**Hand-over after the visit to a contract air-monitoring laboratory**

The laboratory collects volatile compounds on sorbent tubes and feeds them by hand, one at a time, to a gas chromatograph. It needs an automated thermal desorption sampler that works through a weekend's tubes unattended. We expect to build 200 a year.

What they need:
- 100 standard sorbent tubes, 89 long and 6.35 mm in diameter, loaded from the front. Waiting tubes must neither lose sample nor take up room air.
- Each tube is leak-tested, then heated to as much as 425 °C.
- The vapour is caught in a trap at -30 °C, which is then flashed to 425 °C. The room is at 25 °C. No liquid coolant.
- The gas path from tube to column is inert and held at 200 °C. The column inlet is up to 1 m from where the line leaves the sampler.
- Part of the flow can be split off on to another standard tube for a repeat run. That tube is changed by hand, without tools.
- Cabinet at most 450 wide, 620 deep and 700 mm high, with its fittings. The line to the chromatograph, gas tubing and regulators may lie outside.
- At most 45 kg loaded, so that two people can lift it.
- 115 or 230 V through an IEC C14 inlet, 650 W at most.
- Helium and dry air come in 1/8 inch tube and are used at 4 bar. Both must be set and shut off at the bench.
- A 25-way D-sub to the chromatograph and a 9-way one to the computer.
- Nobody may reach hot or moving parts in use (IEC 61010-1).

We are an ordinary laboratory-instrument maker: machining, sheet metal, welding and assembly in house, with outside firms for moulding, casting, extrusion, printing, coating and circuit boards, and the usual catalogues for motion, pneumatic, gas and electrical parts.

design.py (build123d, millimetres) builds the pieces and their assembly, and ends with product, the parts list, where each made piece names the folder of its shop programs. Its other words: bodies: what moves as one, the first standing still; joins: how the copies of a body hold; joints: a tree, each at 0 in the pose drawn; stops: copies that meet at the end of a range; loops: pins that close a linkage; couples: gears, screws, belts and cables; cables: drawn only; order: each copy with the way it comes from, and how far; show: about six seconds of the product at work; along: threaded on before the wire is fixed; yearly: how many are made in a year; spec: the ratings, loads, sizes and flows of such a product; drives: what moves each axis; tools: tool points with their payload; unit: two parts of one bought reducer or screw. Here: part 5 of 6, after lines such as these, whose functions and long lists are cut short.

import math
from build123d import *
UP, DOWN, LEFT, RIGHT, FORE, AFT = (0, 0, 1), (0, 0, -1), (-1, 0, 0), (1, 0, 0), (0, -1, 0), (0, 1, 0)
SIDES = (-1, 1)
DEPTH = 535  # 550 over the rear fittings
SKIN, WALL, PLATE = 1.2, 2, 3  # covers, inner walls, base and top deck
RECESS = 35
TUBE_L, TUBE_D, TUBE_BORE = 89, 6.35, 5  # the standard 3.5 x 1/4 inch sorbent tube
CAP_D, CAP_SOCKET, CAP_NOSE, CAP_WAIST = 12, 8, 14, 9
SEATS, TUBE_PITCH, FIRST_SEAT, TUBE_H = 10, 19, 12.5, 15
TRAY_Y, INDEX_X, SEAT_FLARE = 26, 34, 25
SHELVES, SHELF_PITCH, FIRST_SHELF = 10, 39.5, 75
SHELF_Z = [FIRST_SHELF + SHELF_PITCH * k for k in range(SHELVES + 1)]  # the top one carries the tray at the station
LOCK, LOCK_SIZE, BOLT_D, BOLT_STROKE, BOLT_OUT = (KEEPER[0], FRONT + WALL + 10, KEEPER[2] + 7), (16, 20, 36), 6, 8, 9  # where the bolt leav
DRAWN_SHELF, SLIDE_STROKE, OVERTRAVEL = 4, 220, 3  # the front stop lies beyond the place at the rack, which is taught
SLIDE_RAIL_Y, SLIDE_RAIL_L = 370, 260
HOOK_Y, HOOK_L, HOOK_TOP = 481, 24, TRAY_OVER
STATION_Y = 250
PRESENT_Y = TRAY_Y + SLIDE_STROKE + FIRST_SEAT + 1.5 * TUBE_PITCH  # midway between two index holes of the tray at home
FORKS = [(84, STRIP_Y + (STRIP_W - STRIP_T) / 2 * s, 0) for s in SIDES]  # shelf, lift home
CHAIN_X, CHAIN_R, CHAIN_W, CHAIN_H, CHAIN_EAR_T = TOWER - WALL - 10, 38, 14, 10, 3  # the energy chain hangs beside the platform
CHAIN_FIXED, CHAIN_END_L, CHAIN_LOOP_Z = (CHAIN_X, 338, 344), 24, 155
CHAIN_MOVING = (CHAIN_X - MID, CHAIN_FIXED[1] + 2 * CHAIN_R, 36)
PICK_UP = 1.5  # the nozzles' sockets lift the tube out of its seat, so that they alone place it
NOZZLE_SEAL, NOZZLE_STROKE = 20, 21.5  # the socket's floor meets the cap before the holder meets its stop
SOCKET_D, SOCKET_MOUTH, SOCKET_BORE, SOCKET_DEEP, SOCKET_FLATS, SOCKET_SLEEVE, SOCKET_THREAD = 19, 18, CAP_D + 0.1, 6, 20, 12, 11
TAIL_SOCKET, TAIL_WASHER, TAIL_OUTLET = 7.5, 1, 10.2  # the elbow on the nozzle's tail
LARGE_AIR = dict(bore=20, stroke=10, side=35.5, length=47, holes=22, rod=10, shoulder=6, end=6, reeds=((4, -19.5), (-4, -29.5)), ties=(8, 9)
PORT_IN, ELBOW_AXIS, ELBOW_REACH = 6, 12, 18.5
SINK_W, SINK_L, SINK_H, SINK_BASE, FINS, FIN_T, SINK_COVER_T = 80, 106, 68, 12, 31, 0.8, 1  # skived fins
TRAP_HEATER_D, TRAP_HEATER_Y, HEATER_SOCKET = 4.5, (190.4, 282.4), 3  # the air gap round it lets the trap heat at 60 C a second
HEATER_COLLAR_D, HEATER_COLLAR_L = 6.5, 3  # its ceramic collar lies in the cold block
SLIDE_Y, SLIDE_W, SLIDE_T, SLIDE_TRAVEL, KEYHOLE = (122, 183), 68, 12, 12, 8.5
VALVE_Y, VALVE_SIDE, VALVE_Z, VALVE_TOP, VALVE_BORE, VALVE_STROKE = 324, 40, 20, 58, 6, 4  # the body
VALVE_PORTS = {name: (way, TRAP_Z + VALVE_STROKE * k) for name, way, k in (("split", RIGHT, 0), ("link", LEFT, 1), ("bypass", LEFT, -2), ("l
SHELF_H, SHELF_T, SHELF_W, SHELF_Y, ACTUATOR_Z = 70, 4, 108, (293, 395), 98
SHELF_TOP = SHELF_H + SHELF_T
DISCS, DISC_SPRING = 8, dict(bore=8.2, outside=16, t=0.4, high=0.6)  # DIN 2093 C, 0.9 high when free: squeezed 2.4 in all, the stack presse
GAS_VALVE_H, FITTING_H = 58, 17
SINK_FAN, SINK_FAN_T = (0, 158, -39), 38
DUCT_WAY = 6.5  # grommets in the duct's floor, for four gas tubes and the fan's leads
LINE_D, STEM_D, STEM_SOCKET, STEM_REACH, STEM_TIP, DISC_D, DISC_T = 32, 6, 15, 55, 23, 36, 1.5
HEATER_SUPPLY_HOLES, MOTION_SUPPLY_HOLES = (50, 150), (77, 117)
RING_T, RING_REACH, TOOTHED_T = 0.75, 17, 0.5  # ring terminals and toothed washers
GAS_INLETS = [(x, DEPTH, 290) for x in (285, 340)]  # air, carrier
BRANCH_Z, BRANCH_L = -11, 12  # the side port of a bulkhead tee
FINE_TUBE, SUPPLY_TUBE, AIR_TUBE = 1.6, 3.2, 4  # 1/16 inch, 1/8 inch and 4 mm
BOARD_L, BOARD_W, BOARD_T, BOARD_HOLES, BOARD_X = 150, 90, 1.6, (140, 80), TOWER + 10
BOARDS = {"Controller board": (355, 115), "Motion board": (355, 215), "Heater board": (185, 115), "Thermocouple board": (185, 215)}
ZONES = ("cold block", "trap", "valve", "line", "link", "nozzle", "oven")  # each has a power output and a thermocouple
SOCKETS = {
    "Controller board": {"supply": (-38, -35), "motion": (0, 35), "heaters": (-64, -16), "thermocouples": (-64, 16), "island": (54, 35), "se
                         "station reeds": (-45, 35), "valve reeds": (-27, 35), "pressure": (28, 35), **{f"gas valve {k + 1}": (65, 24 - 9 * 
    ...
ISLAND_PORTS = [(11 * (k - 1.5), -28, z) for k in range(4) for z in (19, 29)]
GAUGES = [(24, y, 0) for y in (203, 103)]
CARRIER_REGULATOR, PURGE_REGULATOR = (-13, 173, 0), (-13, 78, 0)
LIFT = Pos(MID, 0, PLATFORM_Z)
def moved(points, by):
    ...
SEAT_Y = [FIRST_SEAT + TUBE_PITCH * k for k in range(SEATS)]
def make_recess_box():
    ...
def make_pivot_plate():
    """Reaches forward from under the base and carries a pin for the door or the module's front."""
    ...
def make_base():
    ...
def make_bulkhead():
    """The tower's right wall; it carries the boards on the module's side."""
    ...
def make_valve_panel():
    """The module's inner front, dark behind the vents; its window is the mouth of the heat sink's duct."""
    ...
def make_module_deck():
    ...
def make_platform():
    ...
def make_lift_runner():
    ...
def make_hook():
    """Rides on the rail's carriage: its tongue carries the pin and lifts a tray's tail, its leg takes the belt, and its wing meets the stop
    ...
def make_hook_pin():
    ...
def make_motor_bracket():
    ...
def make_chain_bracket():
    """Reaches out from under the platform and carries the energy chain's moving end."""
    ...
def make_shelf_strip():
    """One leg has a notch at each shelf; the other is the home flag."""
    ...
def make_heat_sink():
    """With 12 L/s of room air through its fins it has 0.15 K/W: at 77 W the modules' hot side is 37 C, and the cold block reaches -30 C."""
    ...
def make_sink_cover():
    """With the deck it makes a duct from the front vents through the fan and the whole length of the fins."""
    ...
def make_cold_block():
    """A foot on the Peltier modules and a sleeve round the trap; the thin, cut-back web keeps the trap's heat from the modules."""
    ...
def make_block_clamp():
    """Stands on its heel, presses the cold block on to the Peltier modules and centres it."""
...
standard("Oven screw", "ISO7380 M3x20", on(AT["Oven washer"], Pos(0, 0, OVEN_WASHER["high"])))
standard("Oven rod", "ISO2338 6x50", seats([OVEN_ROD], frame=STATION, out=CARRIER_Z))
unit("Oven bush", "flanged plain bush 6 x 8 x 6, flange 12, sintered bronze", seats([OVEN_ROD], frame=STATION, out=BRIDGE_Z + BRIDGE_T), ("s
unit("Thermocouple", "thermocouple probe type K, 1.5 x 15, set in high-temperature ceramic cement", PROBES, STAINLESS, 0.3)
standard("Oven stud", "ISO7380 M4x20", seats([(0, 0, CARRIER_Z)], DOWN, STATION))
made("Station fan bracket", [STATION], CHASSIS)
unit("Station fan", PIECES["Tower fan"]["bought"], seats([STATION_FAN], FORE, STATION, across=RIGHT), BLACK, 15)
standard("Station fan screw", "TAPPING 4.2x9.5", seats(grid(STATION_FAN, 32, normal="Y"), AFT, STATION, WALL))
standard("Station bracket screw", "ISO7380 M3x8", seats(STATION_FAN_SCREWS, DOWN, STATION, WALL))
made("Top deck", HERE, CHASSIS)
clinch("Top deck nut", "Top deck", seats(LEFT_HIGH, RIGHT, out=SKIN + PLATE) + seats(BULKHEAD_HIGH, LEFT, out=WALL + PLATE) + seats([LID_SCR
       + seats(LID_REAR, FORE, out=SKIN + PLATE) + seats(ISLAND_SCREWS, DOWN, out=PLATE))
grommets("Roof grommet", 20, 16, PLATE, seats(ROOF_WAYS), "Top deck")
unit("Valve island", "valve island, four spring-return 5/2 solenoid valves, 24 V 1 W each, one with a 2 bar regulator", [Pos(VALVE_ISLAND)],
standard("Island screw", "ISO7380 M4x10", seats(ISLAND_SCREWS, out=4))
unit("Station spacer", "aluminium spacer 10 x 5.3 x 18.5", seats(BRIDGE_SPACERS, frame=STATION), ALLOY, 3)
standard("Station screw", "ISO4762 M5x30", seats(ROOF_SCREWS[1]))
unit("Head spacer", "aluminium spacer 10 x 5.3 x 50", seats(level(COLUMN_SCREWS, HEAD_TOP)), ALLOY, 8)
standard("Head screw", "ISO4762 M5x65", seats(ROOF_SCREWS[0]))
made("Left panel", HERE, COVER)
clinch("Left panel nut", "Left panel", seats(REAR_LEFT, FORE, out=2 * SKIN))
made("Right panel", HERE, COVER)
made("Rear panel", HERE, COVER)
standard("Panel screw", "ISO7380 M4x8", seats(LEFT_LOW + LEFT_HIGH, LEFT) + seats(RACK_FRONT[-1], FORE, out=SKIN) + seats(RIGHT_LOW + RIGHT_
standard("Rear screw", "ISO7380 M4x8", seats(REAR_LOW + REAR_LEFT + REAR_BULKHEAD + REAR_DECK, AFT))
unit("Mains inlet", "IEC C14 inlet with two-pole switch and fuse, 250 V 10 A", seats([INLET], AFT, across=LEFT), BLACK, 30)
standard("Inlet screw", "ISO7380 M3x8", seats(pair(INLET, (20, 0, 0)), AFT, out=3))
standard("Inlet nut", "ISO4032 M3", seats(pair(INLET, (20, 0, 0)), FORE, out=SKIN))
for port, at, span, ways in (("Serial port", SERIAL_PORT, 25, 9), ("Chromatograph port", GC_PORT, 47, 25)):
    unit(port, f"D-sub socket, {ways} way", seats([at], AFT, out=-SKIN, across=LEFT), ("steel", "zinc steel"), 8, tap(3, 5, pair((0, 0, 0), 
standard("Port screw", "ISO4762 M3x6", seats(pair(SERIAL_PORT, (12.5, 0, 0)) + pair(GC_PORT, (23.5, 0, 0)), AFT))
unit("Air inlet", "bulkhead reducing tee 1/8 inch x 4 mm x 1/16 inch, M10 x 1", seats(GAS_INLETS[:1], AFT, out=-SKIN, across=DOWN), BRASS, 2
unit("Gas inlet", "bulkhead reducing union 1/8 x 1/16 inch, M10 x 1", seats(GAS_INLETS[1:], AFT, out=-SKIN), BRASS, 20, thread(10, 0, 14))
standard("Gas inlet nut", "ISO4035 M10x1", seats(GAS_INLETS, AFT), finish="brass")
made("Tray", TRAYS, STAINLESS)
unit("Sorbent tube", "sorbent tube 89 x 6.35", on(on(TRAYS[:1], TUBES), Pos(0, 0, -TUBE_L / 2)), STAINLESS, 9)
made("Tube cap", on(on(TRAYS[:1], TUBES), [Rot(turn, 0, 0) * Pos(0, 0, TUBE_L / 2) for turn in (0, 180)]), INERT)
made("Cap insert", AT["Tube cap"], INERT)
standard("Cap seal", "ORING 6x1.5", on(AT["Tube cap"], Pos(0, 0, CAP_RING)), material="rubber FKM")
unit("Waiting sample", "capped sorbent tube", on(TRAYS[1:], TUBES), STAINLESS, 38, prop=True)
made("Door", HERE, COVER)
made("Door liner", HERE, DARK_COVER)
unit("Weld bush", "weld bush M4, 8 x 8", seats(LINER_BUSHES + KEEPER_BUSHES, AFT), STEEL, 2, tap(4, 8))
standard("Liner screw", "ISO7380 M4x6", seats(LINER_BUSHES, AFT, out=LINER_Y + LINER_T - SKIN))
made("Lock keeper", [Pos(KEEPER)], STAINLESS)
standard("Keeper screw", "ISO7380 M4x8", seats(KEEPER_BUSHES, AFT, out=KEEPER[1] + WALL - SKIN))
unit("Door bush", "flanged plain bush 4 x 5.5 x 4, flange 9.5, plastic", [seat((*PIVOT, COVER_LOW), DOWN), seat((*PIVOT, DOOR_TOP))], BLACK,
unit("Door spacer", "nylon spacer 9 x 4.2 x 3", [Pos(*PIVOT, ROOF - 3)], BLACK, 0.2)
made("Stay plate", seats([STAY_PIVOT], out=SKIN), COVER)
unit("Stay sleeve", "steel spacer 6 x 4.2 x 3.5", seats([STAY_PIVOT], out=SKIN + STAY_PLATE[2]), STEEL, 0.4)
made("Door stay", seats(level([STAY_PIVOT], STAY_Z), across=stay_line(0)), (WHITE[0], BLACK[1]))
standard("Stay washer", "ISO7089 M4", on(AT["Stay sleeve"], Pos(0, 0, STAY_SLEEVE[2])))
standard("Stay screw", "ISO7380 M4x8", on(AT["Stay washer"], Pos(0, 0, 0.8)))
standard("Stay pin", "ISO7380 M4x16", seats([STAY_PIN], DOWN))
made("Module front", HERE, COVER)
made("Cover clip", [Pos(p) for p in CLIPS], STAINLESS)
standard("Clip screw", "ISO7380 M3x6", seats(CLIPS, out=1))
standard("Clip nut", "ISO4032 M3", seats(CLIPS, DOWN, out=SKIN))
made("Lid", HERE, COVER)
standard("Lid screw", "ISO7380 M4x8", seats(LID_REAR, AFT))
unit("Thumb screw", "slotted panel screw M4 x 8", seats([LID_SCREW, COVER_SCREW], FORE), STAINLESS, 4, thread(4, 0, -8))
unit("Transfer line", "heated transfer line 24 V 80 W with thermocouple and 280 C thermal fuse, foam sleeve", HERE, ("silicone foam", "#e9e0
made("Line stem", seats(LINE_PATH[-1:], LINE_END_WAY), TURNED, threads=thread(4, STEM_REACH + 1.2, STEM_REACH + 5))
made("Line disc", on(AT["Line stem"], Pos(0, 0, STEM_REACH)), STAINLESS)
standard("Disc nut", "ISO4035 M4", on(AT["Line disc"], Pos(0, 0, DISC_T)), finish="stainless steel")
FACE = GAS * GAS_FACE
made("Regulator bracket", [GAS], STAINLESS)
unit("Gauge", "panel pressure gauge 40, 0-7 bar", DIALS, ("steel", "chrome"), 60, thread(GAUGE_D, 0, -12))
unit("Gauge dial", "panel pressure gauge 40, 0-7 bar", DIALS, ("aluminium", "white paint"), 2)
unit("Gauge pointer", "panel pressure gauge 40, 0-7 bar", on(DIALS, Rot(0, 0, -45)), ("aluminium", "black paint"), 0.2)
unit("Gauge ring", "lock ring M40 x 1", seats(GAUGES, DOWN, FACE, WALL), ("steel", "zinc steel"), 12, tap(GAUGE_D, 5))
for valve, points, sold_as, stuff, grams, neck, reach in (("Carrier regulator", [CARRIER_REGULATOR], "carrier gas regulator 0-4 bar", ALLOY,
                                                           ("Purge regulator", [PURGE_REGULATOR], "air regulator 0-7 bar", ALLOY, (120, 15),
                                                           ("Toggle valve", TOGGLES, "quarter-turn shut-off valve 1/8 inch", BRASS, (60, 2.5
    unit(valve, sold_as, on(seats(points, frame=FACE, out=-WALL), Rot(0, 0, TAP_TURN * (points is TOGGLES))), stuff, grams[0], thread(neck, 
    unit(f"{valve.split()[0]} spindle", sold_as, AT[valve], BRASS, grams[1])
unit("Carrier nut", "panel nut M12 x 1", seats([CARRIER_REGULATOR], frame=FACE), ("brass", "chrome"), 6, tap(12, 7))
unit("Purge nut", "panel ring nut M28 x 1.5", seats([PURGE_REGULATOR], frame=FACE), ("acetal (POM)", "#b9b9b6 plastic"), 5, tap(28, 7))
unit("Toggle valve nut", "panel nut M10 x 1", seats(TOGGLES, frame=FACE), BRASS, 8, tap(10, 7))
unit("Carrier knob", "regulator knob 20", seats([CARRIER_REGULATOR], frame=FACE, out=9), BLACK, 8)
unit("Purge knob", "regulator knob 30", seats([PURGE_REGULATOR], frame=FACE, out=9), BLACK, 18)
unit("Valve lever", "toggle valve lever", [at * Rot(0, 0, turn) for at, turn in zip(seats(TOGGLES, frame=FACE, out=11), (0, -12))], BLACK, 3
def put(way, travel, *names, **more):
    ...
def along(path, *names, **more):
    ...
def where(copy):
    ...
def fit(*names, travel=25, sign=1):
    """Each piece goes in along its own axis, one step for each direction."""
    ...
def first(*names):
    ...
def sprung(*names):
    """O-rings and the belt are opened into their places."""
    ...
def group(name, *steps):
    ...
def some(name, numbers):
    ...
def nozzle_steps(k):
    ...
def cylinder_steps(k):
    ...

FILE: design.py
def rack_steps(side, k):
    shelves = range((k - 1) * SHELVES + 1, k * SHELVES + 1)
    runners = [group(f"runner {n}", first(f"Rack runner-{n}"), fit(f"Stop pin-{n}")) for n in shelves]
    extras = fit("Door magnet") + fit("Door switch", sign=-1) + fit("Door switch nut") + put(AFT, 25, "Door lock", "Door bolt") + fit("Lock screw") if side == "Right" else fit("Key post", sign=-1)
    return group(f"{side} rack", first(f"{side} rack wall"), fit(f"{side} rack nut"), *runners, put(RIGHT if k == 1 else LEFT, 30, *[f"@runner {n}" for n in shelves], f"Station runner-{k}"),
                 fit(f"{side} runner screw", f"Tower fan-{k}", f"{side} fan screw"), extras)


def earth_steps(k, stud):
    rings = range(2 * k - 1, 2 * k - 1 + len(EARTH_RINGS[k - 1]))
    return fit(stud, f"Earth washer-{k}", f"Earth nut-{k}", *some("Earth ring", rings), f"Earth lock nut-{k}")


def tube_steps(k):
    caps = sum((group(f"cap {n}", first(f"Tube cap-{n}"), fit(f"Cap insert-{n}"), sprung(f"Cap seal-{n}")) for n in (2 * k - 1, 2 * k)), [])
    return group(f"tube {k}", first(f"Sorbent tube-{k}"), caps, put(RIGHT, 20, f"@cap {2 * k - 1}"), put(LEFT, 20, f"@cap {2 * k}")) + put(UP, 20, f"@tube {k}")


PANEL_SETTINGS = {"carrier pressure": ("Carrier spindle-1", "Carrier regulator-1", "Carrier knob-1"), "air pressure": ("Purge spindle-1", "Purge regulator-1", "Purge knob-1"),
                  "carrier tap": ("Toggle spindle-1", "Toggle valve-1", "Valve lever-1"), "air tap": ("Toggle spindle-2", "Toggle valve-2", "Valve lever-2")}
SETTINGS = {**PANEL_SETTINGS, "trap flow": ("Needle knob-1", "Needle valve-1"), "split flow": ("Needle knob-2", "Needle valve-2")}  # moving part, fixed part, grip

ORDER = (
    first("Base") + fit("Base nut") + put(DOWN, 15, "Foot") + fit("Foot screw") + put(UP, 40, "Heater supply", "Motion supply") + fit("Heater supply screw", "Motion supply screw")
    + earth_steps(1, "Earth stud-1") + earth_steps(2, "Earth stud-2")
    + group("bulkhead", first("Bulkhead"), fit("Bulkhead nut"), fit("Board standoff", sign=-1), fit("Bulkhead grommet"), group("strip", first("Shelf strip"), fit("Strip nut")), put(LEFT, 40, "@strip"),
            fit("Strip screw", *BOARDS, "Board screw"), put(LEFT, 25, "Chain end-1"), fit(*some("Chain end screw", (1, 2))))
    + put(UP, 60, "@bulkhead") + fit("Floor screw")
    + group("valve panel", first("Valve panel"), fit("Valve panel nut", travel=10), put(FORE, 40, "Recess box"), *[put(AFT, 35, f"Needle valve-{k}", f"Needle knob-{k}") for k in (1, 2)],
            put(AFT, 35, "Vent union"), fit("Panel nut", "Cover pillar", travel=45))
    + put(FORE, 80, "@valve panel")
    + sum((group(f"pivot {k}", first(f"Pivot plate-{k}"), fit(f"Pivot pin-{k}")) for k in (1, 2, 3)), [])
    + put(DOWN, 15, "@pivot 2", "@pivot 3") + fit("Cover plate screw")
    + group("module",
            first("Module deck"), fit("Deck nut", travel=10), fit("Tube grommet", "Deck grommet", "Deck fitting", "Deck fitting nut"),
            group("heat sink", first("Heat sink"), fit("Box dowel")), put(DOWN, 20, "@heat sink"), fit("Sink screw"),
            fit("Peltier module-1", "Peltier module-2", "Cold block"), fit("Block clamp", "Block clamp screw", travel=45), group("cold box", first("Cold box"), fit("Guide pin", "Gland bush", travel=12)),
            put(UP, 70, "@cold box"), put(FORE, 100, "Trap heater", "Heater collar"),  # its leads lie along it through the wall's hole, and are then led out at the side
            fit("Trap guide", travel=12), fit("Cold box lid", "Cold box washer", "Cold box screw", travel=70),
            group("sink fan", first("Fan bracket"), fit("Fan bracket nut", travel=10), fit("Sink fan", "Sink fan screw", travel=50)), put(DOWN, 70, "@sink fan"), fit("Fan bracket screw"),
            group("manifold", first("Gas manifold"), *[put(DOWN, 20, f"Manifold valve-{k}", f"Manifold valve coil-{k}") for k in (1, 2)], fit("Pressure transducer", "Manifold fitting")),
            put(DOWN, 30, "@manifold"), fit("Manifold screw"),
            group("heated valve",
                  first("Valve body"), fit("Line union"), put(AFT, 35, "Valve heater"), fit("Valve heater screw", "Thermocouple-3", "Valve cut-out"), put(DOWN, 15, "Union block"), fit("Union block screw", travel=40),
                  sprung("Trap seal-1"), fit("Trap gland"), group("stem", first("Valve stem"), sprung("Stem seal")), put(UP, 40, "@stem"),
                  put(UP, 90, "Valve jacket"), put(UP, 90, "Valve housing"), fit("Valve spacer"),
                  group("shelf", first("Actuator shelf"), fit("Line collar", "Collar screw"), fit("Shelf union", sign=-1), fit("Shelf union nut")), put(UP, 40, "@shelf"), fit("Valve screw", "Valve fitting", "Cylinder spacer"),
                  group("actuator", first("Valve cylinder", "Valve piston"), cylinder_steps(4), put(DOWN, 15, "Stem coupling")),
                  put(UP, 30, "@actuator"), fit("Valve cylinder screw", travel=90), fit("Stem pin", travel=20, sign=-1)),
            fit("Shelf pillar"), along([(0, 9, 0), (0, 0, 90)], "@heated valve"), fit("Shelf screw", "Housing screw"), fit("Housing nut", "Fitting boot", travel=10), put(FORE, 148, "Quartz trap"),
            group("trap slide", first("Trap slide"), fit("Trap post", "Trap post screw", "Trap connector"), sprung("Trap seal-2"), fit("Trap nut"),
                  *[put(UP, 20, f"Gas valve-{k}", f"Gas valve coil-{k}") for k in (1, 2)]),
            along([(0, -SLIDE_TRAVEL, 0), (0, 0, 80)], "@trap slide"), fit("Slide screw", travel=70), fit("Vent tube"), fit("Vent tee", travel=10),
            group("split post", first("Split post"), group("sprung cup", first("Sprung cup"), fit("Cup fitting-1"), sprung("Split seal-1"), *[put(AFT, 20, disc) for disc in copies("Disc spring")]),
                  put(FORE, 20, "@sprung cup"), put(UP, 12, "Cup clip")),
            along([(0, -8, 0), (0, 0, 90)], "@split post"), fit("Split post screw"), put(FORE, 20, "Split tube"),
            group("toggle", first("Clamp block"), put(UP, 30, "Toggle base", "Toggle lever", "Toggle link", "Toggle plunger"), fit("Toggle screw", "Toggle grip", travel=70), fit("Split cup", "Cup fitting-2"),
                  sprung("Split seal-2")),
            along([(0, -7, 0), (40, 0, 0)], "@toggle"), fit("Clamp block screw", "Deck plug"),
            group("duct", first("Sink cover"), fit("Duct grommet")), put(DOWN, 75, "@duct"), fit("Sink cover screw", travel=10))
    + along([(0, 0, 8), (0, 24, 0), (160, 0, 0)], "@module") + fit("Deck screw")
    + group("lift",
            first("Platform"), fit("Slide stop", "Eye", "Fork sensor", "Sensor screw", "Junction", "Junction screw", "Lift runner", "Lift runner screw"),
            put(UP, 20, "Slide rail", "Slide carriage"), fit(*copies("Slide rail screw")[:-2]), put(UP, 25, *copies("Slide rail screw")[-2:], aside={"Slide carriage-1": [0, -60, 0]}), put(UP, 20, "Idler hub", "Idler wheel"), fit("Idler screw"),
            group("hook", first("Hook"), fit("Hook pin")), put(UP, 30, "@hook"), fit("Hook screw"),
            sprung("Belt"), along([(1, 0, 0), (0, 0, 30)], "Belt jaw"), fit("Belt jaw screw", travel=80),
            group("slide drive", first("Motor bracket"), put(UP, 30, "Slide motor", "Slide motor shaft"), fit("Slide motor screw"), put(DOWN, 30, "Pulley"), fit("Pulley screw", travel=10)),
            put(UP, 40, "@slide drive"), fit("Motor bracket screw"),
            group("chain bracket", first("Chain bracket"), put(RIGHT, 25, "Chain end-2"), fit(*some("Chain end screw", (3, 4)))), put(RIGHT, 30, "@chain bracket"), fit("Chain bracket screw"),
            put(DOWN, 60, "Ball bush"), fit("Bush screw"), put(DOWN, 345, "Lead screw", "Lead nut"), fit("Lead nut screw"), put(DOWN, 15, "Outer ring-1", "Inner ring-1"),
            group("lift foot", first("Lift foot"), fit("Buffer ring-1", "Buffer ring-2")), put(DOWN, 20, "@lift foot"), put(UP, 500, "Guide rod"),
            group("lift head", first("Lift head"), put(DOWN, 10, "Buffer ring-3", "Buffer ring-4")), put(UP, 50, "@lift head"), fit("Rod screw"),
            *[put(UP, 40, f"Outer ring-{k}", f"Inner ring-{k}") for k in (2, 3)], fit("Lock nut", "Motor housing", "Coupling", travel=45), put(UP, 30, "Lift motor", "Lift motor shaft"), fit("Lift motor screw", travel=70))
    + along([(0, 0, 32), (-250, 0, 0)], "@lift") + fit("Lift foot screw")
    + rack_steps("Left", 1) + rack_steps("Right", 2) + put(UP, 600, "@Left rack") + along([(0, 4, 0), (0, 0, 600)], "@Right rack") + fit("Rack screw", "Head spacer")
    + group("guard", first("Rack guard"), fit("Guard nut")) + put(FORE, 220, "@guard") + fit("Guard screw")
    + group("roof",
            first("Top deck"), fit("Top deck nut"), fit("Roof grommet"), fit("Valve island", "Island screw"), put(DOWN, 25, "Station spacer"),
            group("station",
                  first("Station plate"), fit("Oven bush"), group("oven cylinder", first("Station cylinder-3", "Station piston-3"), cylinder_steps(3)), put(UP, 20, "@oven cylinder"), fit("Oven cylinder screw"),
                  group("oven carrier", first("Oven carrier"), fit("Oven rod", "Oven stud")),
                  group("oven", first("Oven block"), put(RIGHT, 55, "Oven heater"), fit("Oven heater screw", "Thermocouple-1", "Thermocouple-4", "Oven spacer", "Oven jacket", "Oven shield", travel=35), put(UP, 15, "Shield spacer"),
                        put(UP, 20, "@oven carrier"), fit("Hanger washer", "Oven washer", "Oven screw")),
                  put(DOWN, 50, "@oven"),  # the piston rod is turned on to the stud by its flats
                  nozzle_steps(1), nozzle_steps(2),
                  group("station fan", first("Station fan bracket"), fit("Station fan", "Station fan screw")), put(DOWN, 55, "@station fan"), fit("Station bracket screw", travel=55)),
            put(DOWN, 70, "@station"), fit("Station screw", travel=35))
    + along([(0, 0, 170)], "@roof") + fit("Head screw", travel=70)
    + group("left panel", first("Left panel"), fit("Left panel nut")) + put(LEFT, 50, "@left panel")
    + group("right panel", first("Right panel"), earth_steps(4, "Panel earth stud-2")) + put(RIGHT, 20, "@right panel") + fit("Panel screw")
    + group("tray 1", first("Tray-1"), *[tube_steps(k + 1) for k in range(SEATS)]) + along([(0, 0, 60), (0, 330, 0)], "@tray 1")
    + group("rear panel", first("Rear panel"), fit("Mains inlet", "Inlet screw", "Inlet nut", travel=30), earth_steps(3, "Panel earth stud-1"),
            fit("Serial port", "Chromatograph port", "Air inlet", "Gas inlet", sign=-1), fit("Port screw", "Gas inlet nut"))
    + put(AFT, 40, "@rear panel") + fit("Rear screw")
    + sum((group(f"tray {k + 2}", first(f"Tray-{k + 2}"), put(UP, 20, *copies("Waiting sample")[k * SEATS:(k + 1) * SEATS])) + put(FORE, 240, f"@tray {k + 2}") for k in range(SHELVES - 1)), [])
    + group("door", first("Door"), fit("Weld bush", "Stay plate", "Door bush"), fit("Stay sleeve", "Door stay", "Stay washer", "Stay screw", travel=12), put(AFT, 30, "Door liner"), fit("Liner screw"),
            put(AFT, 20, "Lock keeper"), fit("Keeper screw"))
    + along([(0, 0, 3), (0, -200, 0)], "@door", aside={"Door bolt-1": [0, 0, BOLT_STROKE]}) + put(FORE, 30, "Door spacer") + fit("Pivot pin-4") + put(DOWN, 15, "@pivot 1") + fit("Door plate screw", "Stay pin")
    + group("module front", first("Module front"), fit("Cover clip", "Clip screw", "Clip nut")) + along([(0, 0, 8), (0, -60, 0)], "@module front")
    + put(UP, 50, "Lid") + fit("Lid screw", "Thumb screw")
    + group("line", first("Transfer line"), fit("Line stem", "Line disc", "Disc nut")) + put(UP, 220, "@line")
    + group("regulators", first("Regulator bracket"), put(Plane(FACE).z_dir, 45, "Gauge", "Gauge dial", "Gauge pointer"), fit("Gauge ring", travel=40),
            *[put(-Plane(FACE).z_dir, 25, valve, spindle) for spindle, valve, _ in PANEL_SETTINGS.values()], fit("Carrier nut", "Purge nut", "Toggle valve nut", "Carrier knob", "Purge knob", "Valve lever"))
    + put(FORE, 200, "@regulators")
)

# ======================================================================== wiring and piping

# Mains 115 or 230 V, 650 W at most: inlet with fuse and two-pole switch -> both supplies; earth -> stud in the rear panel -> studs in the base -> both supplies and the right panel.
# Heater rail, 24 V 14.6 A: heater supply -> heater board (15 A fuse, relay, seven switches) -> two Peltier modules in series 3 A, trap 5 A, oven 4.2 A, valve 2.1 A and hot nozzle 1.7 A behind their
#   cut-outs, transfer line 3.3 A and the sleeves of link and split branch 1.7 A behind the thermal fuses in them; pulsed in turn, 300 W in all at most.
#   Each zone has a type K thermocouple on the thermocouple board. Trap and oven have a second one on the heater board, whose comparators drop the relay at 450 C or on a broken wire, whatever the processor does.
#   A watchdog on that board drops the relay too, when the controller hangs or loses its supply.
# Motion rail, 24 V 6.5 A: motion supply -> motion board (4 A fuse, door switch, two 2 A drivers, set to 1.35 and 1.05 A rms: 0.37 and 0.29 N m for peaks of 0.21 and 0.17) -> lift motor, and lift cable in its energy chain -> junction
#   -> slide motor and five optical sensors; motion supply -> controller (1.5 A fuse) -> valve island, four gas valves, four fans, door lock; 1.2 A in all. The screw holds the lift without a brake.
# Door: one pole of its switch cuts the drivers' rail, the other the island's coils. Its bolt is shut without power, and is drawn only when the oven is under 50 C
#   and the lift is parked at the station with the slide forward, where platform, guard and cheeks shut in the hot nozzle.
# Logic, 5 V 1 A: a converter on each powered board. The controller reads eight reed switches and the pressure transducer, reaches the other boards by three ribbons,
#   and the computer and the chromatograph by the D-subs.
# Air, 4 bar: tap -> regulator -> rear inlet -> valve island -> four cylinders; a capillary of 0.18 bore bleeds 170 mL/min from the inlet and keeps the cold box dry.
#   With its coils off the island feeds its lower row of ports: both nozzles open, oven and valve up.
# Carrier gas: tap -> regulator -> rear inlet -> manifold, and from there
#   to the tube: carrier valve -> transducer -> cold nozzle -> tube -> hot nozzle -> link -> heated valve (up) -> trap -> tee -> right trap valve -> needle valve -> vent;
#   to the column meanwhile: bypass -> heated valve (up) -> line;
#   to inject, with the right trap valve shut: left trap valve -> tee -> trap, backward -> heated valve (down) -> line;
#   to split, at either stage: heated valve -> split tube -> split valve -> needle valve -> vent.
#   For the leak test the carrier valve fills the tube and shuts, with all other solenoid valves shut.

CABLES = []
ORANGE, YELLOW, GREEN, GREY, SLEEVE, AIR, METAL = "#e08a2c rubber", "#d9c230 rubber", "#2f8f5f plastic", "#6f7378 rubber", "#d8d2c0 glass fibre", "#3a6fc4 plastic", "stainless steel"
PROBE_LEAD = "#d9c230 glass fibre"
CONTROLLER, MOTION, HEATERS, THERMOCOUPLES = BOARDS
SOCKET_PITCH = 2.5


def cable(d, finish, *route, bend=4):
    """Straight runs with round corners of `bend` diameters, or as large as the runs allow. A body's name in the route carries the points after it."""
    body, points = "frame", []
    for item in route:
        body, points = (item, points) if isinstance(item, str) else (body, points + [(body, Vector(item))])
    runs = [b - a for (_, a), (_, b) in zip(points, points[1:])]
    turns = [0] + [math.tan(math.radians(a.get_angle(b)) / 2) for a, b in zip(runs, runs[1:])] + [0]
    through = [(*points[0], runs[0])]
    for k, (body, corner) in enumerate(points[1:-1], 1):
        reach = turns[k] * min(bend * d, runs[k - 1].length / (turns[k - 1] + turns[k]), runs[k].length / (turns[k] + turns[k + 1]))
        through += [(body, corner - runs[k - 1].normalized() * reach, runs[k - 1]), (body, corner + runs[k].normalized() * reach, runs[k])]
    through.append((*points[-1], runs[-1]))
    kept = [a for a, b in zip(through, through[1:]) if (a[1] - b[1]).length > 0.5] + through[-1:]
    CABLES.append({"d": d, "finish": finish, "through": [[body, [round(c, 2) for c in at], [round(c, 3) for c in way.normalized()]] for body, at, way in kept]})


def leads(d, finish, *route, bend=4, pins=(0, 0)):
    """Cores side by side. On a wide socket each goes to its own pin, counted from the middle."""
    for k, pin in enumerate(pins):
        aside = Vector(1, 1, 1) * (0.72 * d * (k - (len(pins) - 1) / 2))
        points = [p if isinstance(p, str) else Vector(p) + aside for p in route]
        if any(pins):
            points[:2] = [Vector(p) + Vector(0, SOCKET_PITCH * pin, 0) for p in route[:2]]
        cable(d, finish, *points, bend=bend)


def spot(copy, *points):
    """Points of a piece, where its copy sits."""
    return [(where(copy) * Pos(p)).position for p in points]


def ring(k):
    """Out of an earth ring's barrel."""
    return spot(f"Earth ring-{k}", (RING_REACH, 0, 1.65), (RING_REACH + 9, 0, 1.65))


def fitting(copy, out=9):
    return spot(copy, (0, 0, FITTING_H), (0, 0, FITTING_H + out))


def plug(board, socket, lane, rise=None):
    """From a board's socket out to a lane along x, and there up or down to a height."""
    (y, z), (u, v) = BOARDS[board], SOCKETS[board][socket]
    return [(BOARD_X + BOARD_T, y + u, z + v), (lane, y + u, z + v)] + ([(lane, y + u, rise)] if rise else [])


def heater(zone, d, *route, cores=leads):
    cores(d, SLEEVE, *plug(HEATERS, zone, 276 + 4 * ZONES.index(zone), 256), *route)


def thermocouple(zone, *route):
    cable(1.5, PROBE_LEAD, *plug(THERMOCOUPLES, zone, 274 + 4 * ZONES.index(zone)), *route)


def riser(x, y, low, high=None):
    """Through a grommet of the bulkhead at a height, and up inside the tower."""
    return [(272, y, low), (x, y, low)] + ([(x, y, high)] if high else [])


# ---- Mains, rails and ribbons
for x, colour in ((333, "#6b4423 rubber"), (325, "#2456b0 rubber")):
    cable(2.5, colour, (x, 511, 108), (x, 298, 108), (x, 298, 38))
    cable(2.5, colour, (x, 305, 38), (x, 305, 62), (x, 360, 62), (x, 360, 38))
for route in ([(317, 511, 80), (317, 494, 80), (294, 494, 106), *ring(5)[::-1]], [*ring(6), (276, 490, 106), (340, 470, 74), (340, 339, 74), *ring(1)[::-1]],
              [*ring(2), (340, 321, 90), *ring(7)[::-1]], [*ring(3), (317, 321, 56), (317, 300, 56), (317, 300, 38)], [*ring(4), (317, 339, 56), (317, 360, 56), (317, 360, 38)]):
    cable(2.5, "#9ab52a rubber", *route)
for x, y, z, colour in ((292, 237.5, 56, "#c0281e rubber"), (284, 232.5, 52, "black rubber")):
    cable(3, colour, (x, 300, 38), (x, 300, z), (x, y, z), (261, y, z), (261, y, 74))
cable(4, GREY, *plug(CONTROLLER, "supply", 292), (292, 360, 80), (292, 360, 38))
cable(4, GREY, *plug(MOTION, "supply", 284), (284, 360, 182), (284, 360, 38))
for socket, board, lane in (("motion", MOTION, 274), ("heaters", HEATERS, 276), ("thermocouples", THERMOCOUPLES, 279)):
    cable(1, GREY, *plug(CONTROLLER, socket, lane), *plug(board, "controller", lane)[::-1])
cable(4, GREY, *plug(CONTROLLER, "serial", 290), (290, 470, 150), (325, 490, 150), (325, 524.8, 150))
cable(4, GREY, *plug(CONTROLLER, "chromatograph", 300), (300, 460, 175), (325, 490, 175), (325, 524.8, 175))

# ---- Door switch, lock and fans; their leads pass under the heat sink's duct
to_door = lambda lane, y, x, z: [(lane, y, 252), (BOARD_X + 8, y, 252), (BOARD_X + 8, y, z), (x, y, z)]
leads(2, GREY, *plug(MOTION, "door", 304), *to_door(304, 104, 222, 290), (204, 80, 281), (204, 52, 281))
leads(1.3, GREY, *plug(CONTROLLER, "door", 318, 140), (318, 101, 140), *to_door(318, 101, 220, 286), (196, 80, 289), (196, 52, 289))
leads(1.3, GREY, *plug(CONTROLLER, "lock", 321, 143), (321, 101, 143), *to_door(321, 101, 224, 294), (224, 101, 345), (200, 70, 345), (200, 46, 345))
leads(1.3, "black rubber", *plug(CONTROLLER, "fan 1", 308), (308, 96, 80), *to_door(308, 96, 232, 287), (232, 96, 525), (32, 33, 525), (32, 33, 505))
leads(1.3, "black rubber", *plug(CONTROLLER, "fan 2", 311, 100), (311, 96, 100), *to_door(311, 96, 228, 293), (228, 96, 440), (212, 33, 440), (212, 33, 465))
leads(1.3, "black rubber", *plug(CONTROLLER, "fan 2", 311, 110), (311, 307, 110), (311, 307, 286), *riser(238, 307, 286, 500)[1:], (226, 322, 545), (60, 322, 545), (60, 289, 522.5), (70, 289, 522.5))  # the station's fan
leads(1.3, "black rubber", *plug(CONTROLLER, "fan 3", 314, 120), (312, 139, 120), (312, 139, 266))

# ---- Lift: its cable runs in an energy chain that hangs beside the platform, and whose loop travels half as far
lifted = lambda *points: ["lift", *moved(points, LIFT.position)]
(x, y, z), (u, v, w) = CHAIN_FIXED, CHAIN_MOVING
cable(6, "black rubber", *plug(MOTION, "lift cable", 282, 290), (x - 3, 385, 290), (x, 385, z + 48), (x, y, z + 48), (x, y, z + 2))
cable(CHAIN_H, "black plastic", CHAIN_FIXED, (x, y, CHAIN_LOOP_Z - CHAIN_R), (x, v, CHAIN_LOOP_Z - CHAIN_R), *lifted(CHAIN_MOVING), bend=CHAIN_R / CHAIN_H)
cable(6, "black rubber", *lifted((u, v, w + 2), (u, v, w + 46), (77, 338, w + 46), (77, 338, 16)))
cable(4, GREY, *lifted((77, 378, 16), (77, 378, 61), (77, 500, 61), (55.15, 500, 61)))
for x, y in ((74, FORKS[0][1]), (70, FORKS[1][1])):
    cable(1.5, GREY, *lifted((80, y, 4), (x, y, 4), (x, 391, 4)))
for k, (y, drop) in enumerate(((STATION_Y, 335), (PRESENT_Y, 330), (HOOK_Y, 440))):
    x = -19 - 2 * k
    cable(1.5, GREY, *lifted((-29, y, 4), (x, y, 4), (x, drop, 4), (x, drop, -16), (76 + 2 * k, 402, -16), (76 + 2 * k, 402, 10), (76 + 2 * k, 391, 10)))
cable(4, GREY, *plug(MOTION, "lift motor", 290), (290, 476, 248), (290, 476, 292), *riser(217, 476, 292, 600)[1:], (85, 465, 604), (85, 405, 612), (62.15, 405, 612))

# ---- Valve island and cylinders
cable(4, GREY, *plug(CONTROLLER, "island", 296), (296, 481, 150), (296, 481, 286), *riser(223, 481, 286, 608)[1:], (160, 458, 608), (160, 438, 602))
cable(4, AIR, (285, 517.8, 290), (285, 483, 293), (217, 483, 293), (217, 483, 594), (217, 400, 588), (183, 400, 588))
AIR_ROUTES = [(4, (143.5, 350, 597), (84, 350, 597), (84, 185.5, 597), (121.5, 185.5, 597)), (3, (143.5, 344, 607), (73.5, 344, 607), (73.5, 185.5, 607)),
              (2, (154.5, 336, 597), (122.5, 314.5, 597)), (1, (154.5, 345, 607), (170.5, 314.5, 613)),
              (5, (165.5, 345, 597), (160, 300, 590), (160, 276.5, 562.5)), (6, (165.5, 350, 607), (180, 320, 606), (180, 276.5, 610.5)),
              (7, (176.5, 333, 597), (216, 333, 597), (216, 333, 545), (230, 357, 500), (230, 357, 454), (256, 357, 454), (282.25, 360, 439)),
              (8, (176.5, 328, 607), (221, 333, 607), (221, 333, 545), (230, 363, 505), (230, 363, 460), (256, 363, 460), (282.25, 363, 474))]
for port, (elbow, *route) in zip(ISLAND_PORTS, AIR_ROUTES):
    cable(4, AIR, *spot("Valve island-1", Vector(port) + Vector(0, -5, 0)), *route, *spot(f"Air elbow-{elbow}", (ELBOW_REACH, 0, ELBOW_AXIS)))
REED_ROUTES = [[(102, 275.7, 536.5), (102, 275.7, 586), (190, 300, 586)], [(133, 206, 526.5), (144, 210, 545), (144, 210, 586), (194, 220, 586), (194, 300, 586)],
               [(122, 226, 586), (190, 226, 589), (190, 296, 589)]]
for k, route in enumerate(REED_ROUTES):
    x = 215 + 2 * k
    lead = spot(f"Reed switch-{2 * k + 2}", (0, -2.2, -10), (0, -2.2, -15.5)) if k < 2 else spot("Reed switch-6", (0, 0, 8))
    leads(1, GREY, *spot(f"Reed switch-{2 * k + 1}", (0, -2.2, -10)), *spot(f"Reed switch-{2 * k + 2}", (0, -2.2, 10)))
    leads(1, GREY, *plug(CONTROLLER, "station reeds", 288 + 2 * k, 286), (x + 13, 310, 286), (x + 13, 310, 520), (x, 326, 550), (x, 326, 588), *route[::-1] if k < 2 else [*route[:0:-1], (122, 226, 596)], *lead[::-1],
          pins=(2 * k - 3, 2 * k - 2, 3))

# ---- Station
heater("oven", 1.8, (300, 313, 256), (300, 313, 292), *riser(232, 313, 292, 520)[1:], (222, 328, 550), (222, 328, 594), (158, 214, 594), (158, 214, 560), "oven", (158, 214, 518), (158, 250, 518), (150, 250, 518))
thermocouple("oven", (298, 315, 248), (298, 315, 289), *riser(235, 315, 289, 520)[1:], (224.5, 330, 550), (224.5, 330, 598), (152, 214, 598), (152, 214, 560), "oven", (152, 214, 526), (156.5, 245.3, 526),
             (156.5, 245.3, 514), (151, 245.3, 514))
cable(1.5, PROBE_LEAD, *plug(HEATERS, "oven limit", 305, 260), (305, 311, 260), (305, 311, 288), *riser(237, 311, 288, 520)[1:], (224, 333, 550), (224, 333, 601), (155, 218, 601), (155, 218, 560),
      "oven", (162, 218, 526), (162, 254.7, 526), (162, 254.7, 514), (151, 254.7, 514))
TO_NOZZLE = [(296, 307, 256), (296, 307, 293), *riser(230, 307, 293, 400)[1:], (230, 290, 430), "hot nozzle"]  # the leads stay outboard of the rack's cheek until they are above it
heater("nozzle", 1.5, *TO_NOZZLE, (230, 289, 474), (222, 289, 498.5), (222, 260, 498.5), cores=cable)
heater("nozzle", 1.5, *TO_NOZZLE, (228, 286, 472), (221, 286, 482.5), (221, 280, 482.5), cores=cable)
cable(1.5, SLEEVE, "hot nozzle", (220, 280, 487.5), (220, 285, 487.5), (220, 285, 496.5), (220, 260, 496.5))
thermocouple("nozzle", (294, 305, 248), (294, 305, 290), *riser(234, 305, 290, 400)[1:], (234, 290, 410), "hot nozzle", (229, 262, 460), (229, 222, 472), (221, 222, 492), (221, 228, 492))
CARRIER_LOOP_Z = 250  # the carrier's 1/16 inch tube hangs in a hairpin between the left panel and the rack's cheek, and takes up the cold nozzle's stroke there
cable(1.6, METAL, (337, 388, 325), (337, 378, 325), (337, 378, 296), (337, 310, 295), *riser(226, 310, 295, 520)[1:], (218, 322, 566), (40, 322, 566), (14, 310, 540),
      (14, 310, CARRIER_LOOP_Z), (14, 284, CARRIER_LOOP_Z), "cold nozzle", *spot("Nozzle elbow-2", (34, 0, TAIL_OUTLET), (16, 0, TAIL_OUTLET)))
# The heated link hangs in a hairpin 580 long, so that the nozzle's stroke stresses its 1/16 inch tube by only 50 MPa
cable(6, SLEEVE, *fitting("Valve fitting-2", 56), (218.5, 298, 330), (218.5, 298, 200), (226.7, 250, 200), "hot nozzle", *spot("Nozzle elbow-1", (56, 0, TAIL_OUTLET), (16, 0, TAIL_OUTLET)))

# ---- Valve, link, line and cold box
heater("link", 1.5, (292, 333, 256), (258, 333, 285), (258, 333, 356), (258, 335, 376.5), (258, 327, 376.5))
heater("link", 1.2, (292, 337, 256), (365, 337, 270), (365, 337, 350), (359, 332, 372.5), (359, 326, 372.5))  # the split branch
thermocouple("link", (290, 337, 248), (258, 337, 282), (258, 337, 362), (265, 337, 376.5), (265, 327, 376.5))
heater("valve", 2, (284, 364, 256), (330, 364, 280), (330, 364, 361), (324, 354, 361), (324, 344, 361), cores=cable)
heater("valve", 2, (284, 368, 259), (296, 368, 290), (296, 368, 384), (301, 364, 384), (301, 357, 384), cores=cable)
cable(2, SLEEVE, (323, 344, 362), (323, 354, 362), (322, 356, 384), (308, 352, 384))
thermocouple("valve", (282, 363, 248), (294, 363, 290), (294, 363, 361), (300, 354, 361), (300, 345, 361))
heater("line", 1.8, (288, 368, 256), (330, 368, 276), (330, 368, 389), (317.9, 368, 389))
thermocouple("line", (286, 367, 248), (292, 367, 290), (292, 367, 390), (306, 370, 390))
for y, hole, end in ((233.5, 226, 203), (238.5, 246, 269)):
    heater("cold block", 1.3, (276, 205, 256), (264, y, 258), (264, y, 345), (264, hole, 361), (286, hole, 361), (286, end, 361), (286, end, 338), (292, end, 338))
heater("trap", 1.8, (280, 205, 256), (266, 236, 258), (266, 236, 361), (294, 236, 361), (294, 195.6, 372.5), (309.7, 195.6, 372.5))
thermocouple("trap", (278, 205, 248), (262, 234.5, 262), (262, 234.5, 363.5), (298, 234.5, 363.5), (298, 195.6, 380), (312, 195.6, 381), (312, 195.6, 374.8))
cable(1.5, PROBE_LEAD, *plug(HEATERS, "trap limit", 308, 250), (264, 232.5, 258), (264, 232.5, 345), (264, 225, 363.5), (301, 225, 363.5), (301, 195.6, 364), (312, 195.6, 364), (312, 195.6, 370.2))
thermocouple("cold block", (274, 205, 248), (262, 237.5, 262), (262, 237.5, 363.5), (300, 237.5, 363.5), (311, 237.5, 360))
cable(1.6, METAL, *spot("Air inlet-1", (BRANCH_L, 0, BRANCH_Z), (BRANCH_L + 8, 0, BRANCH_Z)), (262, 440, 272), (263.5, 236, 272), (263.5, 236, 345), (263.5, 247, 363.5), (282, 247, 363.5))  # dry air

# ---- Manifold and needle valves
cable(1.6, METAL, (340, 517.8, 290), (340, 506, 290), (340, 506, 306), (340, 524, 306), (337, 524, 325), (337, 512, 325))
cable(1.6, METAL, (320, 479, 301), (308, 479, 301), (302, 421, 305), (296, 421, 313), *fitting("Manifold fitting-6")[::-1])
cable(1.6, GREEN, *fitting("Manifold fitting-5"), (296, 450, 270), (328, 410, 226), (328, 80, 226), (328, 80, 120), (312, 80, 120), (312, 68.2, 120))
cable(1.6, METAL, (320, 56, 88), (340, 56, 88), (340, 66, 152), (312, 66, 152), (312, 54.2, 152))
cable(1.6, METAL, (320, 56, 120), (333, 56, 120), *spot("Vent union-1", (BRANCH_L + 9, 0, BRANCH_Z), (BRANCH_L, 0, BRANCH_Z)))
for k, y in enumerate((479, 450)):
    leads(1.4, ORANGE, *plug(CONTROLLER, f"gas valve {k + 3}", 306 + 3 * k, 274), (306 + 3 * k, y, 274), (324.5, y, 274))
    leads(1.4, ORANGE, *plug(CONTROLLER, f"gas valve {k + 1}", 324 + 3 * k, 232), (324 + 3 * k, 90, 232), *spot(f"Deck plug-{k + 1}", *[(2.5 * SIDES[k], 0, z) for z in (-90, -6)]))
cable(3, GREY, *plug(CONTROLLER, "pressure", 345), (345, 421, 200), (337, 421, 240), (337, 421, 269))

# ---- On the module's deck
TEE = spot("Vent tee-1", (0, 0, 20), (0, 0, 25), (10, 0, 8.5), (18, 0, 8.5))
leads(1.4, ORANGE, (271, 98, 355), (273, 99, 361), "trap mount", (298, 112, 366), (315, 122, 383), (303, 130.5, 389), bend=20)
leads(1.4, ORANGE, (353, 98, 355), (352, 100, 368), "trap mount", (336, 108, 391), (319, 118, 384), (318, 124, 380), (322, 130, 380), bend=20)
cable(1.6, GREEN, *fitting("Manifold fitting-3", 21), (284, 400, 325), (305, 400, 290), (305, 400, 240), (317, 120, 240), (282, 53, 240), (282, 53, 352))
cable(1.6, GREEN, (282, 53, 352), (283, 55, 362), (318, 84, 354), "trap mount", (332, 112, 355), (298, 118, 355), (298, 125, 355), bend=20)
cable(1.6, GREEN, "trap mount", (326, 125, 355), (326, 118, 355), (338, 114, 368), *TEE[:1:-1], bend=20)
cable(1.6, GREEN, "trap mount", *spot("Gas valve-2", (0, 0, GAS_VALVE_H), (0, 0, GAS_VALVE_H + 8)), (329, 116, 412), (338, 102, 380), "frame", (334, 94, 362), (298, 50, 346), (296, 45, 338), (296, 45, 240),
      (296, 85, 225), (296, 85, 88), (312, 85, 88), (312, 68.2, 88), bend=20)
cable(1.6, METAL, "trap mount", (312, 159, 372.5), (312, 152, 372.5), (312, 152, 412), (346, 152, 412), (347, 104, 400), *TEE[1::-1])
cable(4, "black glass fibre", *fitting("Valve fitting-1", 24), (373.5, 304, 410), *fitting("Cup fitting-1", 15)[::-1])  # the split branch in its heated sleeve
cable(1.6, GREEN, (320, 450, 301), (308, 450, 301), (311, 436, 236), (328, 80, 236), (328, 45, 236), (328, 45, 336), (329, 47, 343), (352, 90, 356), (384, 135, 378), (382, 165, 418),
      "clamp plunger", *fitting("Cup fitting-2", 19)[::-1], bend=20)

cable(1.6, GREEN, *fitting("Manifold fitting-4", 16), (289, 405, 325), (308, 405, 295), (308, 405, 240), (320, 120, 240), (342, 53, 240), (342, 53, 352))
cable(1.6, GREEN, (342, 53, 352), (343, 56, 360), (362, 90, 356), (384, 128, 368), (380, 172, 386), (377, 262, 398), (368, 286, 426), (352, 316, 430), (352, 316, 419), bend=20)
cable(1.6, METAL, (352, 316, 389), (352, 316, 384), (352, 304, 378), (350, 304, 345), (350, 391, 345), (274, 391, 345), (262, 344, 364.5), *fitting("Valve fitting-3", 12)[::-1])
leads(1.5, YELLOW, *plug(CONTROLLER, "valve reeds", 300), (300, 328, 270), (260, 335, 290), (260, 335, 345), (252, 320, 385), (254, 306, 416), (290, 302, 414), (318, 304, 422), (332, 308, 413), (329, 318, 421), *spot("Reed switch-7", (0, -2.2, 18), (0, -2.2, 10)), bend=8, pins=(-1, 1))
leads(1.5, YELLOW, *plug(CONTROLLER, "valve reeds", 303), (365, 335, 250), (365, 335, 345), (372, 330, 385), (372, 306, 414), (356, 300, 430), (338, 304, 416), (338, 318, 440), *spot("Reed switch-8", (0, 8, -2), (0, 0, -2)), bend=8, pins=(0, 1))
cable(0.8, "#7a5a3a plastic", *spot("Line stem-1", (0, 0, STEM_REACH + STEM_TIP), (0, 0, 100)), (316, 100, 569), (334, 250, 474), (296, 296, 409), bend=200)

# ---- Regulator panel
for k, (regulator, (x, y, _), port) in enumerate(((CARRIER_REGULATOR, GAUGES[0], 24), (PURGE_REGULATOR, GAUGES[1], 28))):
    face = lambda *points: [(FACE * Pos(p)).position for p in points]
    (u, v, _), inlet = regulator, GAS_INLETS[1 - k]
    cable(3.2, "copper", *spot(f"Toggle valve-{k + 1}", (0, 17, -19), (0, 28, -19), (0, 28, -100)), (-20 - 5 * k, 220, 2), (-20 - 5 * k, 570, 2), bend=6)  # from the laboratory's supply
    cable(3.2, "copper", *spot(f"Toggle valve-{k + 1}", (0, -17, -19), (0, -28, -19)), *face((u + 8, v - port - 22, -43), (u, v - port - 12, -43), (u, v - port, -43)))
    cable(3.2, "copper", *face((u, v + port, -43), (u, v + port + 17, -43), (x, y, -66), (x, y, -38)))
    cable(3.2, "copper", *face((x + 4.5, y, -32), (x + 20, y, -32), (x + 20, y, -90)), (-10 - 5 * k, 220, 2), (-10 - 5 * k, 570 + 5 * k, 2), (inlet[0], 570 + 5 * k, 2), (inlet[0], 570 + 5 * k, inlet[2]),
          (inlet[0], DEPTH - SKIN + 14, inlet[2]), bend=6)

# ======================================================================== product


def place(at):
    return list(at.position)


def slide(name, moves, at, axis, travel, carrier="frame", **more):
    return {"name": name, "type": "slide", "on": carrier, "moves": moves, "at": place(at), "axis": list(axis), "range": list(travel), **more}


def hinge(name, moves, at, axis, carrier="frame", **more):
    return {"name": name, "type": "hinge", "on": carrier, "moves": moves, "at": place(at), "axis": list(axis), **more}


def nozzle_body(k):
    singles = ("Nozzle carriage", "Station piston", "Nozzle holder", "Pull screw", "Nozzle bush", "Nozzle washer", "Nozzle socket", "Nozzle", "Nozzle seal", "Elbow washer", "Nozzle elbow")
    return [f"{name}-{k}" for name in singles] + some("Holder screw", range(4 * k - 3, 4 * k + 1))


def nozzles(stroke):
    return {"hot nozzle": stroke, "cold nozzle": stroke}


def placed(name, part=None):
    part = part or make_standard(PIECES[name]["bought"])
    return [at * part for at in AT[name]]


STATION_LIFT = SHELF_Z[-1] - SHELF_Z[DRAWN_SHELF]
NOZZLE_TOUCH = NOZZLE_SEAL - SOCKET_DEEP + (SOCKET_MOUTH - CAP_D + 1) / 2 - PICK_UP  # the sockets' mouths meet the caps
PORTS = {"trap": place(AT["Trap gland"][0]), **{name: place(at) for name, at in zip(VALVE_PORTS, VALVE_MOUTHS)}}
INDEX = [STATION_Y - TRAY_Y - SLIDE_STROKE - y for y in SEAT_Y]

if __name__ == "__main__":
    assembly = Compound(children=[
        *placed("Base", make_base()),  # Base
        *placed("Base nut"),  # Base nut
        *placed("Foot", make_foot()),  # Foot
        *placed("Foot screw"),  # Foot screw
        *placed("Heater supply", make_supply(115, 215, HEATER_SUPPLY_HOLES, 4)),  # Heater supply
        *placed("Motion supply", make_supply(97, 159, MOTION_SUPPLY_HOLES, 3)),  # Motion supply
        *placed("Heater supply screw"),  # Heater supply screw
        *placed("Motion supply screw"),  # Motion supply screw
        *placed("Earth stud"),  # Earth stud
        *placed("Panel earth stud"),  # Panel earth stud
        *placed("Earth washer", make_sleeve(4.3, 8, TOOTHED_T)),  # Earth washer
        *placed("Earth nut"),  # Earth nut
        *placed("Earth ring", make_ring_terminal()),  # Earth ring
        *placed("Earth lock nut"),  # Earth lock nut
        *placed("Bulkhead", make_bulkhead()),  # Bulkhead
        *placed("Bulkhead nut"),  # Bulkhead nut
        *placed("Bulkhead grommet", make_grommet(20, 16, WALL)),  # Bulkhead grommet
        *placed("Shelf strip", make_shelf_strip()),  # Shelf strip
        *placed("Strip nut"),  # Strip nut
        *placed("Strip screw"),  # Strip screw
        *placed("Board standoff"),  # Board standoff
        *placed("Controller board", make_controller_board()),  # Controller board
        *placed("Motion board", make_motion_board()),  # Motion board
        *placed("Heater board", make_heater_board()),  # Heater board
        *placed("Thermocouple board", make_thermocouple_board()),  # Thermocouple board
        *placed("Board screw"),  # Board screw
        *placed("Floor screw"),  # Floor screw
        *placed("Valve panel", make_valve_panel()),  # Valve panel
        *placed("Valve panel nut"),  # Valve panel nut
        *placed("Recess box", make_recess_box()),  # Recess box
        *placed("Needle valve", make_needle_valve()),  # Needle valve
        *placed("Needle knob", make_needle_knob()),  # Needle knob
        *placed("Vent union", make_bulkhead_union(SUPPLY_TUBE, FINE_TUBE, FINE_TUBE)),  # Vent union
        *placed("Panel nut", make_sleeve(10, 21, 4)),  # Panel nut
        *placed("Cover pillar", make_pillar(RECESS)),  # Cover pillar
        *placed("Pivot plate", make_pivot_plate()),  # Pivot plate
        *placed("Pivot pin"),  # Pivot pin
        *placed("Cover plate screw"),  # Cover plate screw
        *placed("Door plate screw"),  # Door plate screw
        *placed("Module deck", make_module_deck()),  # Module deck
        *placed("Deck nut"),  # Deck nut
        *placed("Tube grommet", make_grommet(8, 5, WALL)),  # Tube grommet
        *placed("Deck grommet", make_grommet(12, 9, WALL)),  # Deck grommet
        *placed("Deck plug", make_deck_plug()),  # Deck plug
        *placed("Heat sink", make_heat_sink()),  # Heat sink
        *placed("Box dowel"),  # Box dowel
        *placed("Sink screw"),  # Sink screw
        *placed("Sink cover", make_sink_cover()),  # Sink cover
        *placed("Duct grommet", make_grommet(DUCT_WAY, 4, SINK_COVER_T)),  # Duct grommet
        *placed("Sink cover screw"),  # Sink cover screw
        *placed("Peltier module", make_peltier()),  # Peltier module
        *placed("Cold block", make_cold_block()),  # Cold block
        *placed("Block clamp", make_block_clamp()),  # Block clamp
        *placed("Block clamp screw"),  # Block clamp screw
        *placed("Trap heater", make_trap_heater()),  # Trap heater
        *placed("Heater collar", make_sleeve(TRAP_HEATER_D, HEATER_COLLAR_D - 0.05, HEATER_COLLAR_L)),  # Heater collar
        *placed("Cold box", make_cold_box()),  # Cold box
        *placed("Guide pin"),  # Guide pin
        *placed("Trap guide", make_trap_guide()),  # Trap guide
        *placed("Gland bush", make_gland_bush()),  # Gland bush
        *placed("Cold box lid", make_cold_box_lid()),  # Cold box lid
        *placed("Cold box washer"),  # Cold box washer
        *placed("Cold box screw"),  # Cold box screw
        *placed("Fan bracket", make_fan_bracket()),  # Fan bracket
        *placed("Fan bracket nut"),  # Fan bracket nut
        *placed("Sink fan", make_fan(60, SINK_FAN_T, 50, 4.3)),  # Sink fan
        *placed("Sink fan screw"),  # Sink fan screw
        *placed("Fan bracket screw"),  # Fan bracket screw
        *placed("Actuator shelf", make_actuator_shelf()),  # Actuator shelf
        *placed("Valve housing", make_valve_housing()),  # Valve housing
        *placed("Valve jacket", make_valve_jacket()),  # Valve jacket
        *placed("Valve body", make_valve_body()),  # Valve body
        *placed("Valve heater", make_sleeve(0, 5.97, 30)),  # Valve heater
        *placed("Valve heater screw"),  # Valve heater screw
        *placed("Valve cut-out", make_stud_can(14, 13, 4, 5)),  # Valve cut-out
        *placed("Valve spacer", make_sleeve(4.3, 8, SHELF_H - VALVE_TOP)),  # Valve spacer
        *placed("Valve screw"),  # Valve screw
        *placed("Valve stem", make_valve_stem()),  # Valve stem
        *placed("Stem coupling", make_stem_coupling()),  # Stem coupling
        *placed("Stem pin"),  # Stem pin
        *placed("Stem seal", make_stem_seal()),  # Stem seal
        *placed("Valve cylinder", make_cylinder(LARGE_AIR, 4.3)),  # Valve cylinder
        *placed("Valve piston", make_piston_rod(LARGE_AIR)),  # Valve piston
        *placed("Cylinder spacer", make_sleeve(4.3, 8, ACTUATOR_Z - SHELF_TOP)),  # Cylinder spacer
        *placed("Valve cylinder screw"),  # Valve cylinder screw
        *placed("Line collar", make_line_collar()),  # Line collar
        *placed("Collar screw"),  # Collar screw
        *placed("Valve fitting", make_valve_fitting()),  # Valve fitting
        *placed("Fitting boot", make_fitting_boot()),  # Fitting boot
        *placed("Line union", make_line_union()),  # Line union
        *placed("Union block", make_union_block()),  # Union block
        *placed("Union block screw"),  # Union block screw
        *placed("Shelf union", make_bulkhead_union(FINE_TUBE, FINE_TUBE)),  # Shelf union
        *placed("Shelf union nut"),  # Shelf union nut
        *placed("Shelf pillar", make_pillar(SHELF_H)),  # Shelf pillar
        *placed("Shelf screw"),  # Shelf screw
        *placed("Housing screw"),  # Housing screw
        *placed("Housing nut"),  # Housing nut
        *placed("Trap gland", make_trap_gland()),  # Trap gland
        *placed("Trap connector", make_trap_connector()),  # Trap connector
        *placed("Trap nut", make_trap_nut()),  # Trap nut
        *placed("Trap seal"),  # Trap seal
        *placed("Quartz trap", make_quartz_trap()),  # Quartz trap
        *placed("Trap slide", make_trap_slide()),  # Trap slide
        *placed("Trap post", make_trap_post()),  # Trap post
        *placed("Trap post screw"),  # Trap post screw
        *placed("Slide screw"),  # Slide screw
        *placed("Gas valve", make_gas_valve(in_line=True)),  # Gas valve
        *placed("Gas valve coil", make_sleeve(10, 25, 34)),  # Gas valve coil
        *placed("Manifold valve", make_gas_valve(in_line=False)),  # Manifold valve
        *placed("Manifold valve coil", make_sleeve(10, 25, 34)),  # Manifold valve coil
        *placed("Vent tube", make_vent_tube()),  # Vent tube
        *placed("Vent tee", make_gas_tee()),  # Vent tee
        *placed("Split post", make_split_post()),  # Split post
        *placed("Split post screw"),  # Split post screw
        *placed("Sprung cup", make_sprung_cup()),  # Sprung cup
        *placed("Disc spring", make_disc_spring(**DISC_SPRING)),  # Disc spring
        *placed("Cup clip"),  # Cup clip
        *placed("Split cup", make_split_cup()),  # Split cup
        *placed("Split seal"),  # Split seal
        *placed("Split tube", make_sleeve(TUBE_BORE, TUBE_D, TUBE_L)),  # Split tube
        *placed("Clamp block", make_clamp_block()),  # Clamp block
        *placed("Clamp block screw"),  # Clamp block screw
        *placed("Toggle base", make_toggle_base()),  # Toggle base
        *placed("Toggle lever", make_toggle_lever()),  # Toggle lever
        *placed("Toggle link", make_toggle_link()),  # Toggle link
        *placed("Toggle plunger", make_toggle_plunger()),  # Toggle plunger
        *placed("Toggle grip", make_toggle_grip()),  # Toggle grip
        *placed("Toggle screw"),  # Toggle screw
        *placed("Gas manifold", make_gas_manifold()),  # Gas manifold
        *placed("Pressure transducer", make_stud_can(19, 40, 8, 8)),  # Pressure transducer
        *placed("Manifold screw"),  # Manifold screw
        *placed("Deck fitting", make_tube_fitting(1.7)),  # Deck fitting
        *placed("Deck fitting nut"),  # Deck fitting nut
        *placed("Cup fitting", make_tube_fitting(0.8)),  # Cup fitting
        *placed("Manifold fitting", make_tube_fitting(0.8)),  # Manifold fitting
        *placed("Deck screw"),  # Deck screw
        *placed("Platform", make_platform()),  # Platform
        *placed("Lift runner", make_lift_runner()),  # Lift runner
        *placed("Lift runner screw"),  # Lift runner screw
        *placed("Slide rail", make_rail(SLIDE_RAIL_L)),  # Slide rail
        *placed("Slide carriage", make_carriage()),  # Slide carriage
        *placed("Slide rail screw"),  # Slide rail screw
        *placed("Slide stop"),  # Slide stop
        *placed("Eye", make_eye()),  # Eye
        *placed("Fork sensor", make_fork_sensor()),  # Fork sensor
        *placed("Sensor screw"),  # Sensor screw
        *placed("Junction", make_junction()),  # Junction
        *placed("Junction screw"),  # Junction screw
        *placed("Chain bracket", make_chain_bracket()),  # Chain bracket
        *placed("Chain bracket screw"),  # Chain bracket screw
        *placed("Chain end", make_chain_end()),  # Chain end
        *placed("Chain end screw"),  # Chain end screw
        *placed("Hook", make_hook()),  # Hook
        *placed("Hook pin", make_hook_pin()),  # Hook pin
        *placed("Hook screw"),  # Hook screw
        *placed("Motor bracket", make_motor_bracket()),  # Motor bracket
        *placed("Slide motor", make_stepper(40)),  # Slide motor
        *placed("Slide motor shaft", make_stepper_shaft()),  # Slide motor shaft
        *placed("Slide motor screw"),  # Slide motor screw
        *placed("Motor bracket screw"),  # Motor bracket screw
        *placed("Pulley", make_pulley()),  # Pulley
        *placed("Pulley screw"),  # Pulley screw
        *placed("Idler hub", make_idler_hub()),  # Idler hub
        *placed("Idler wheel", make_idler_wheel()),  # Idler wheel
        *placed("Idler screw"),  # Idler screw
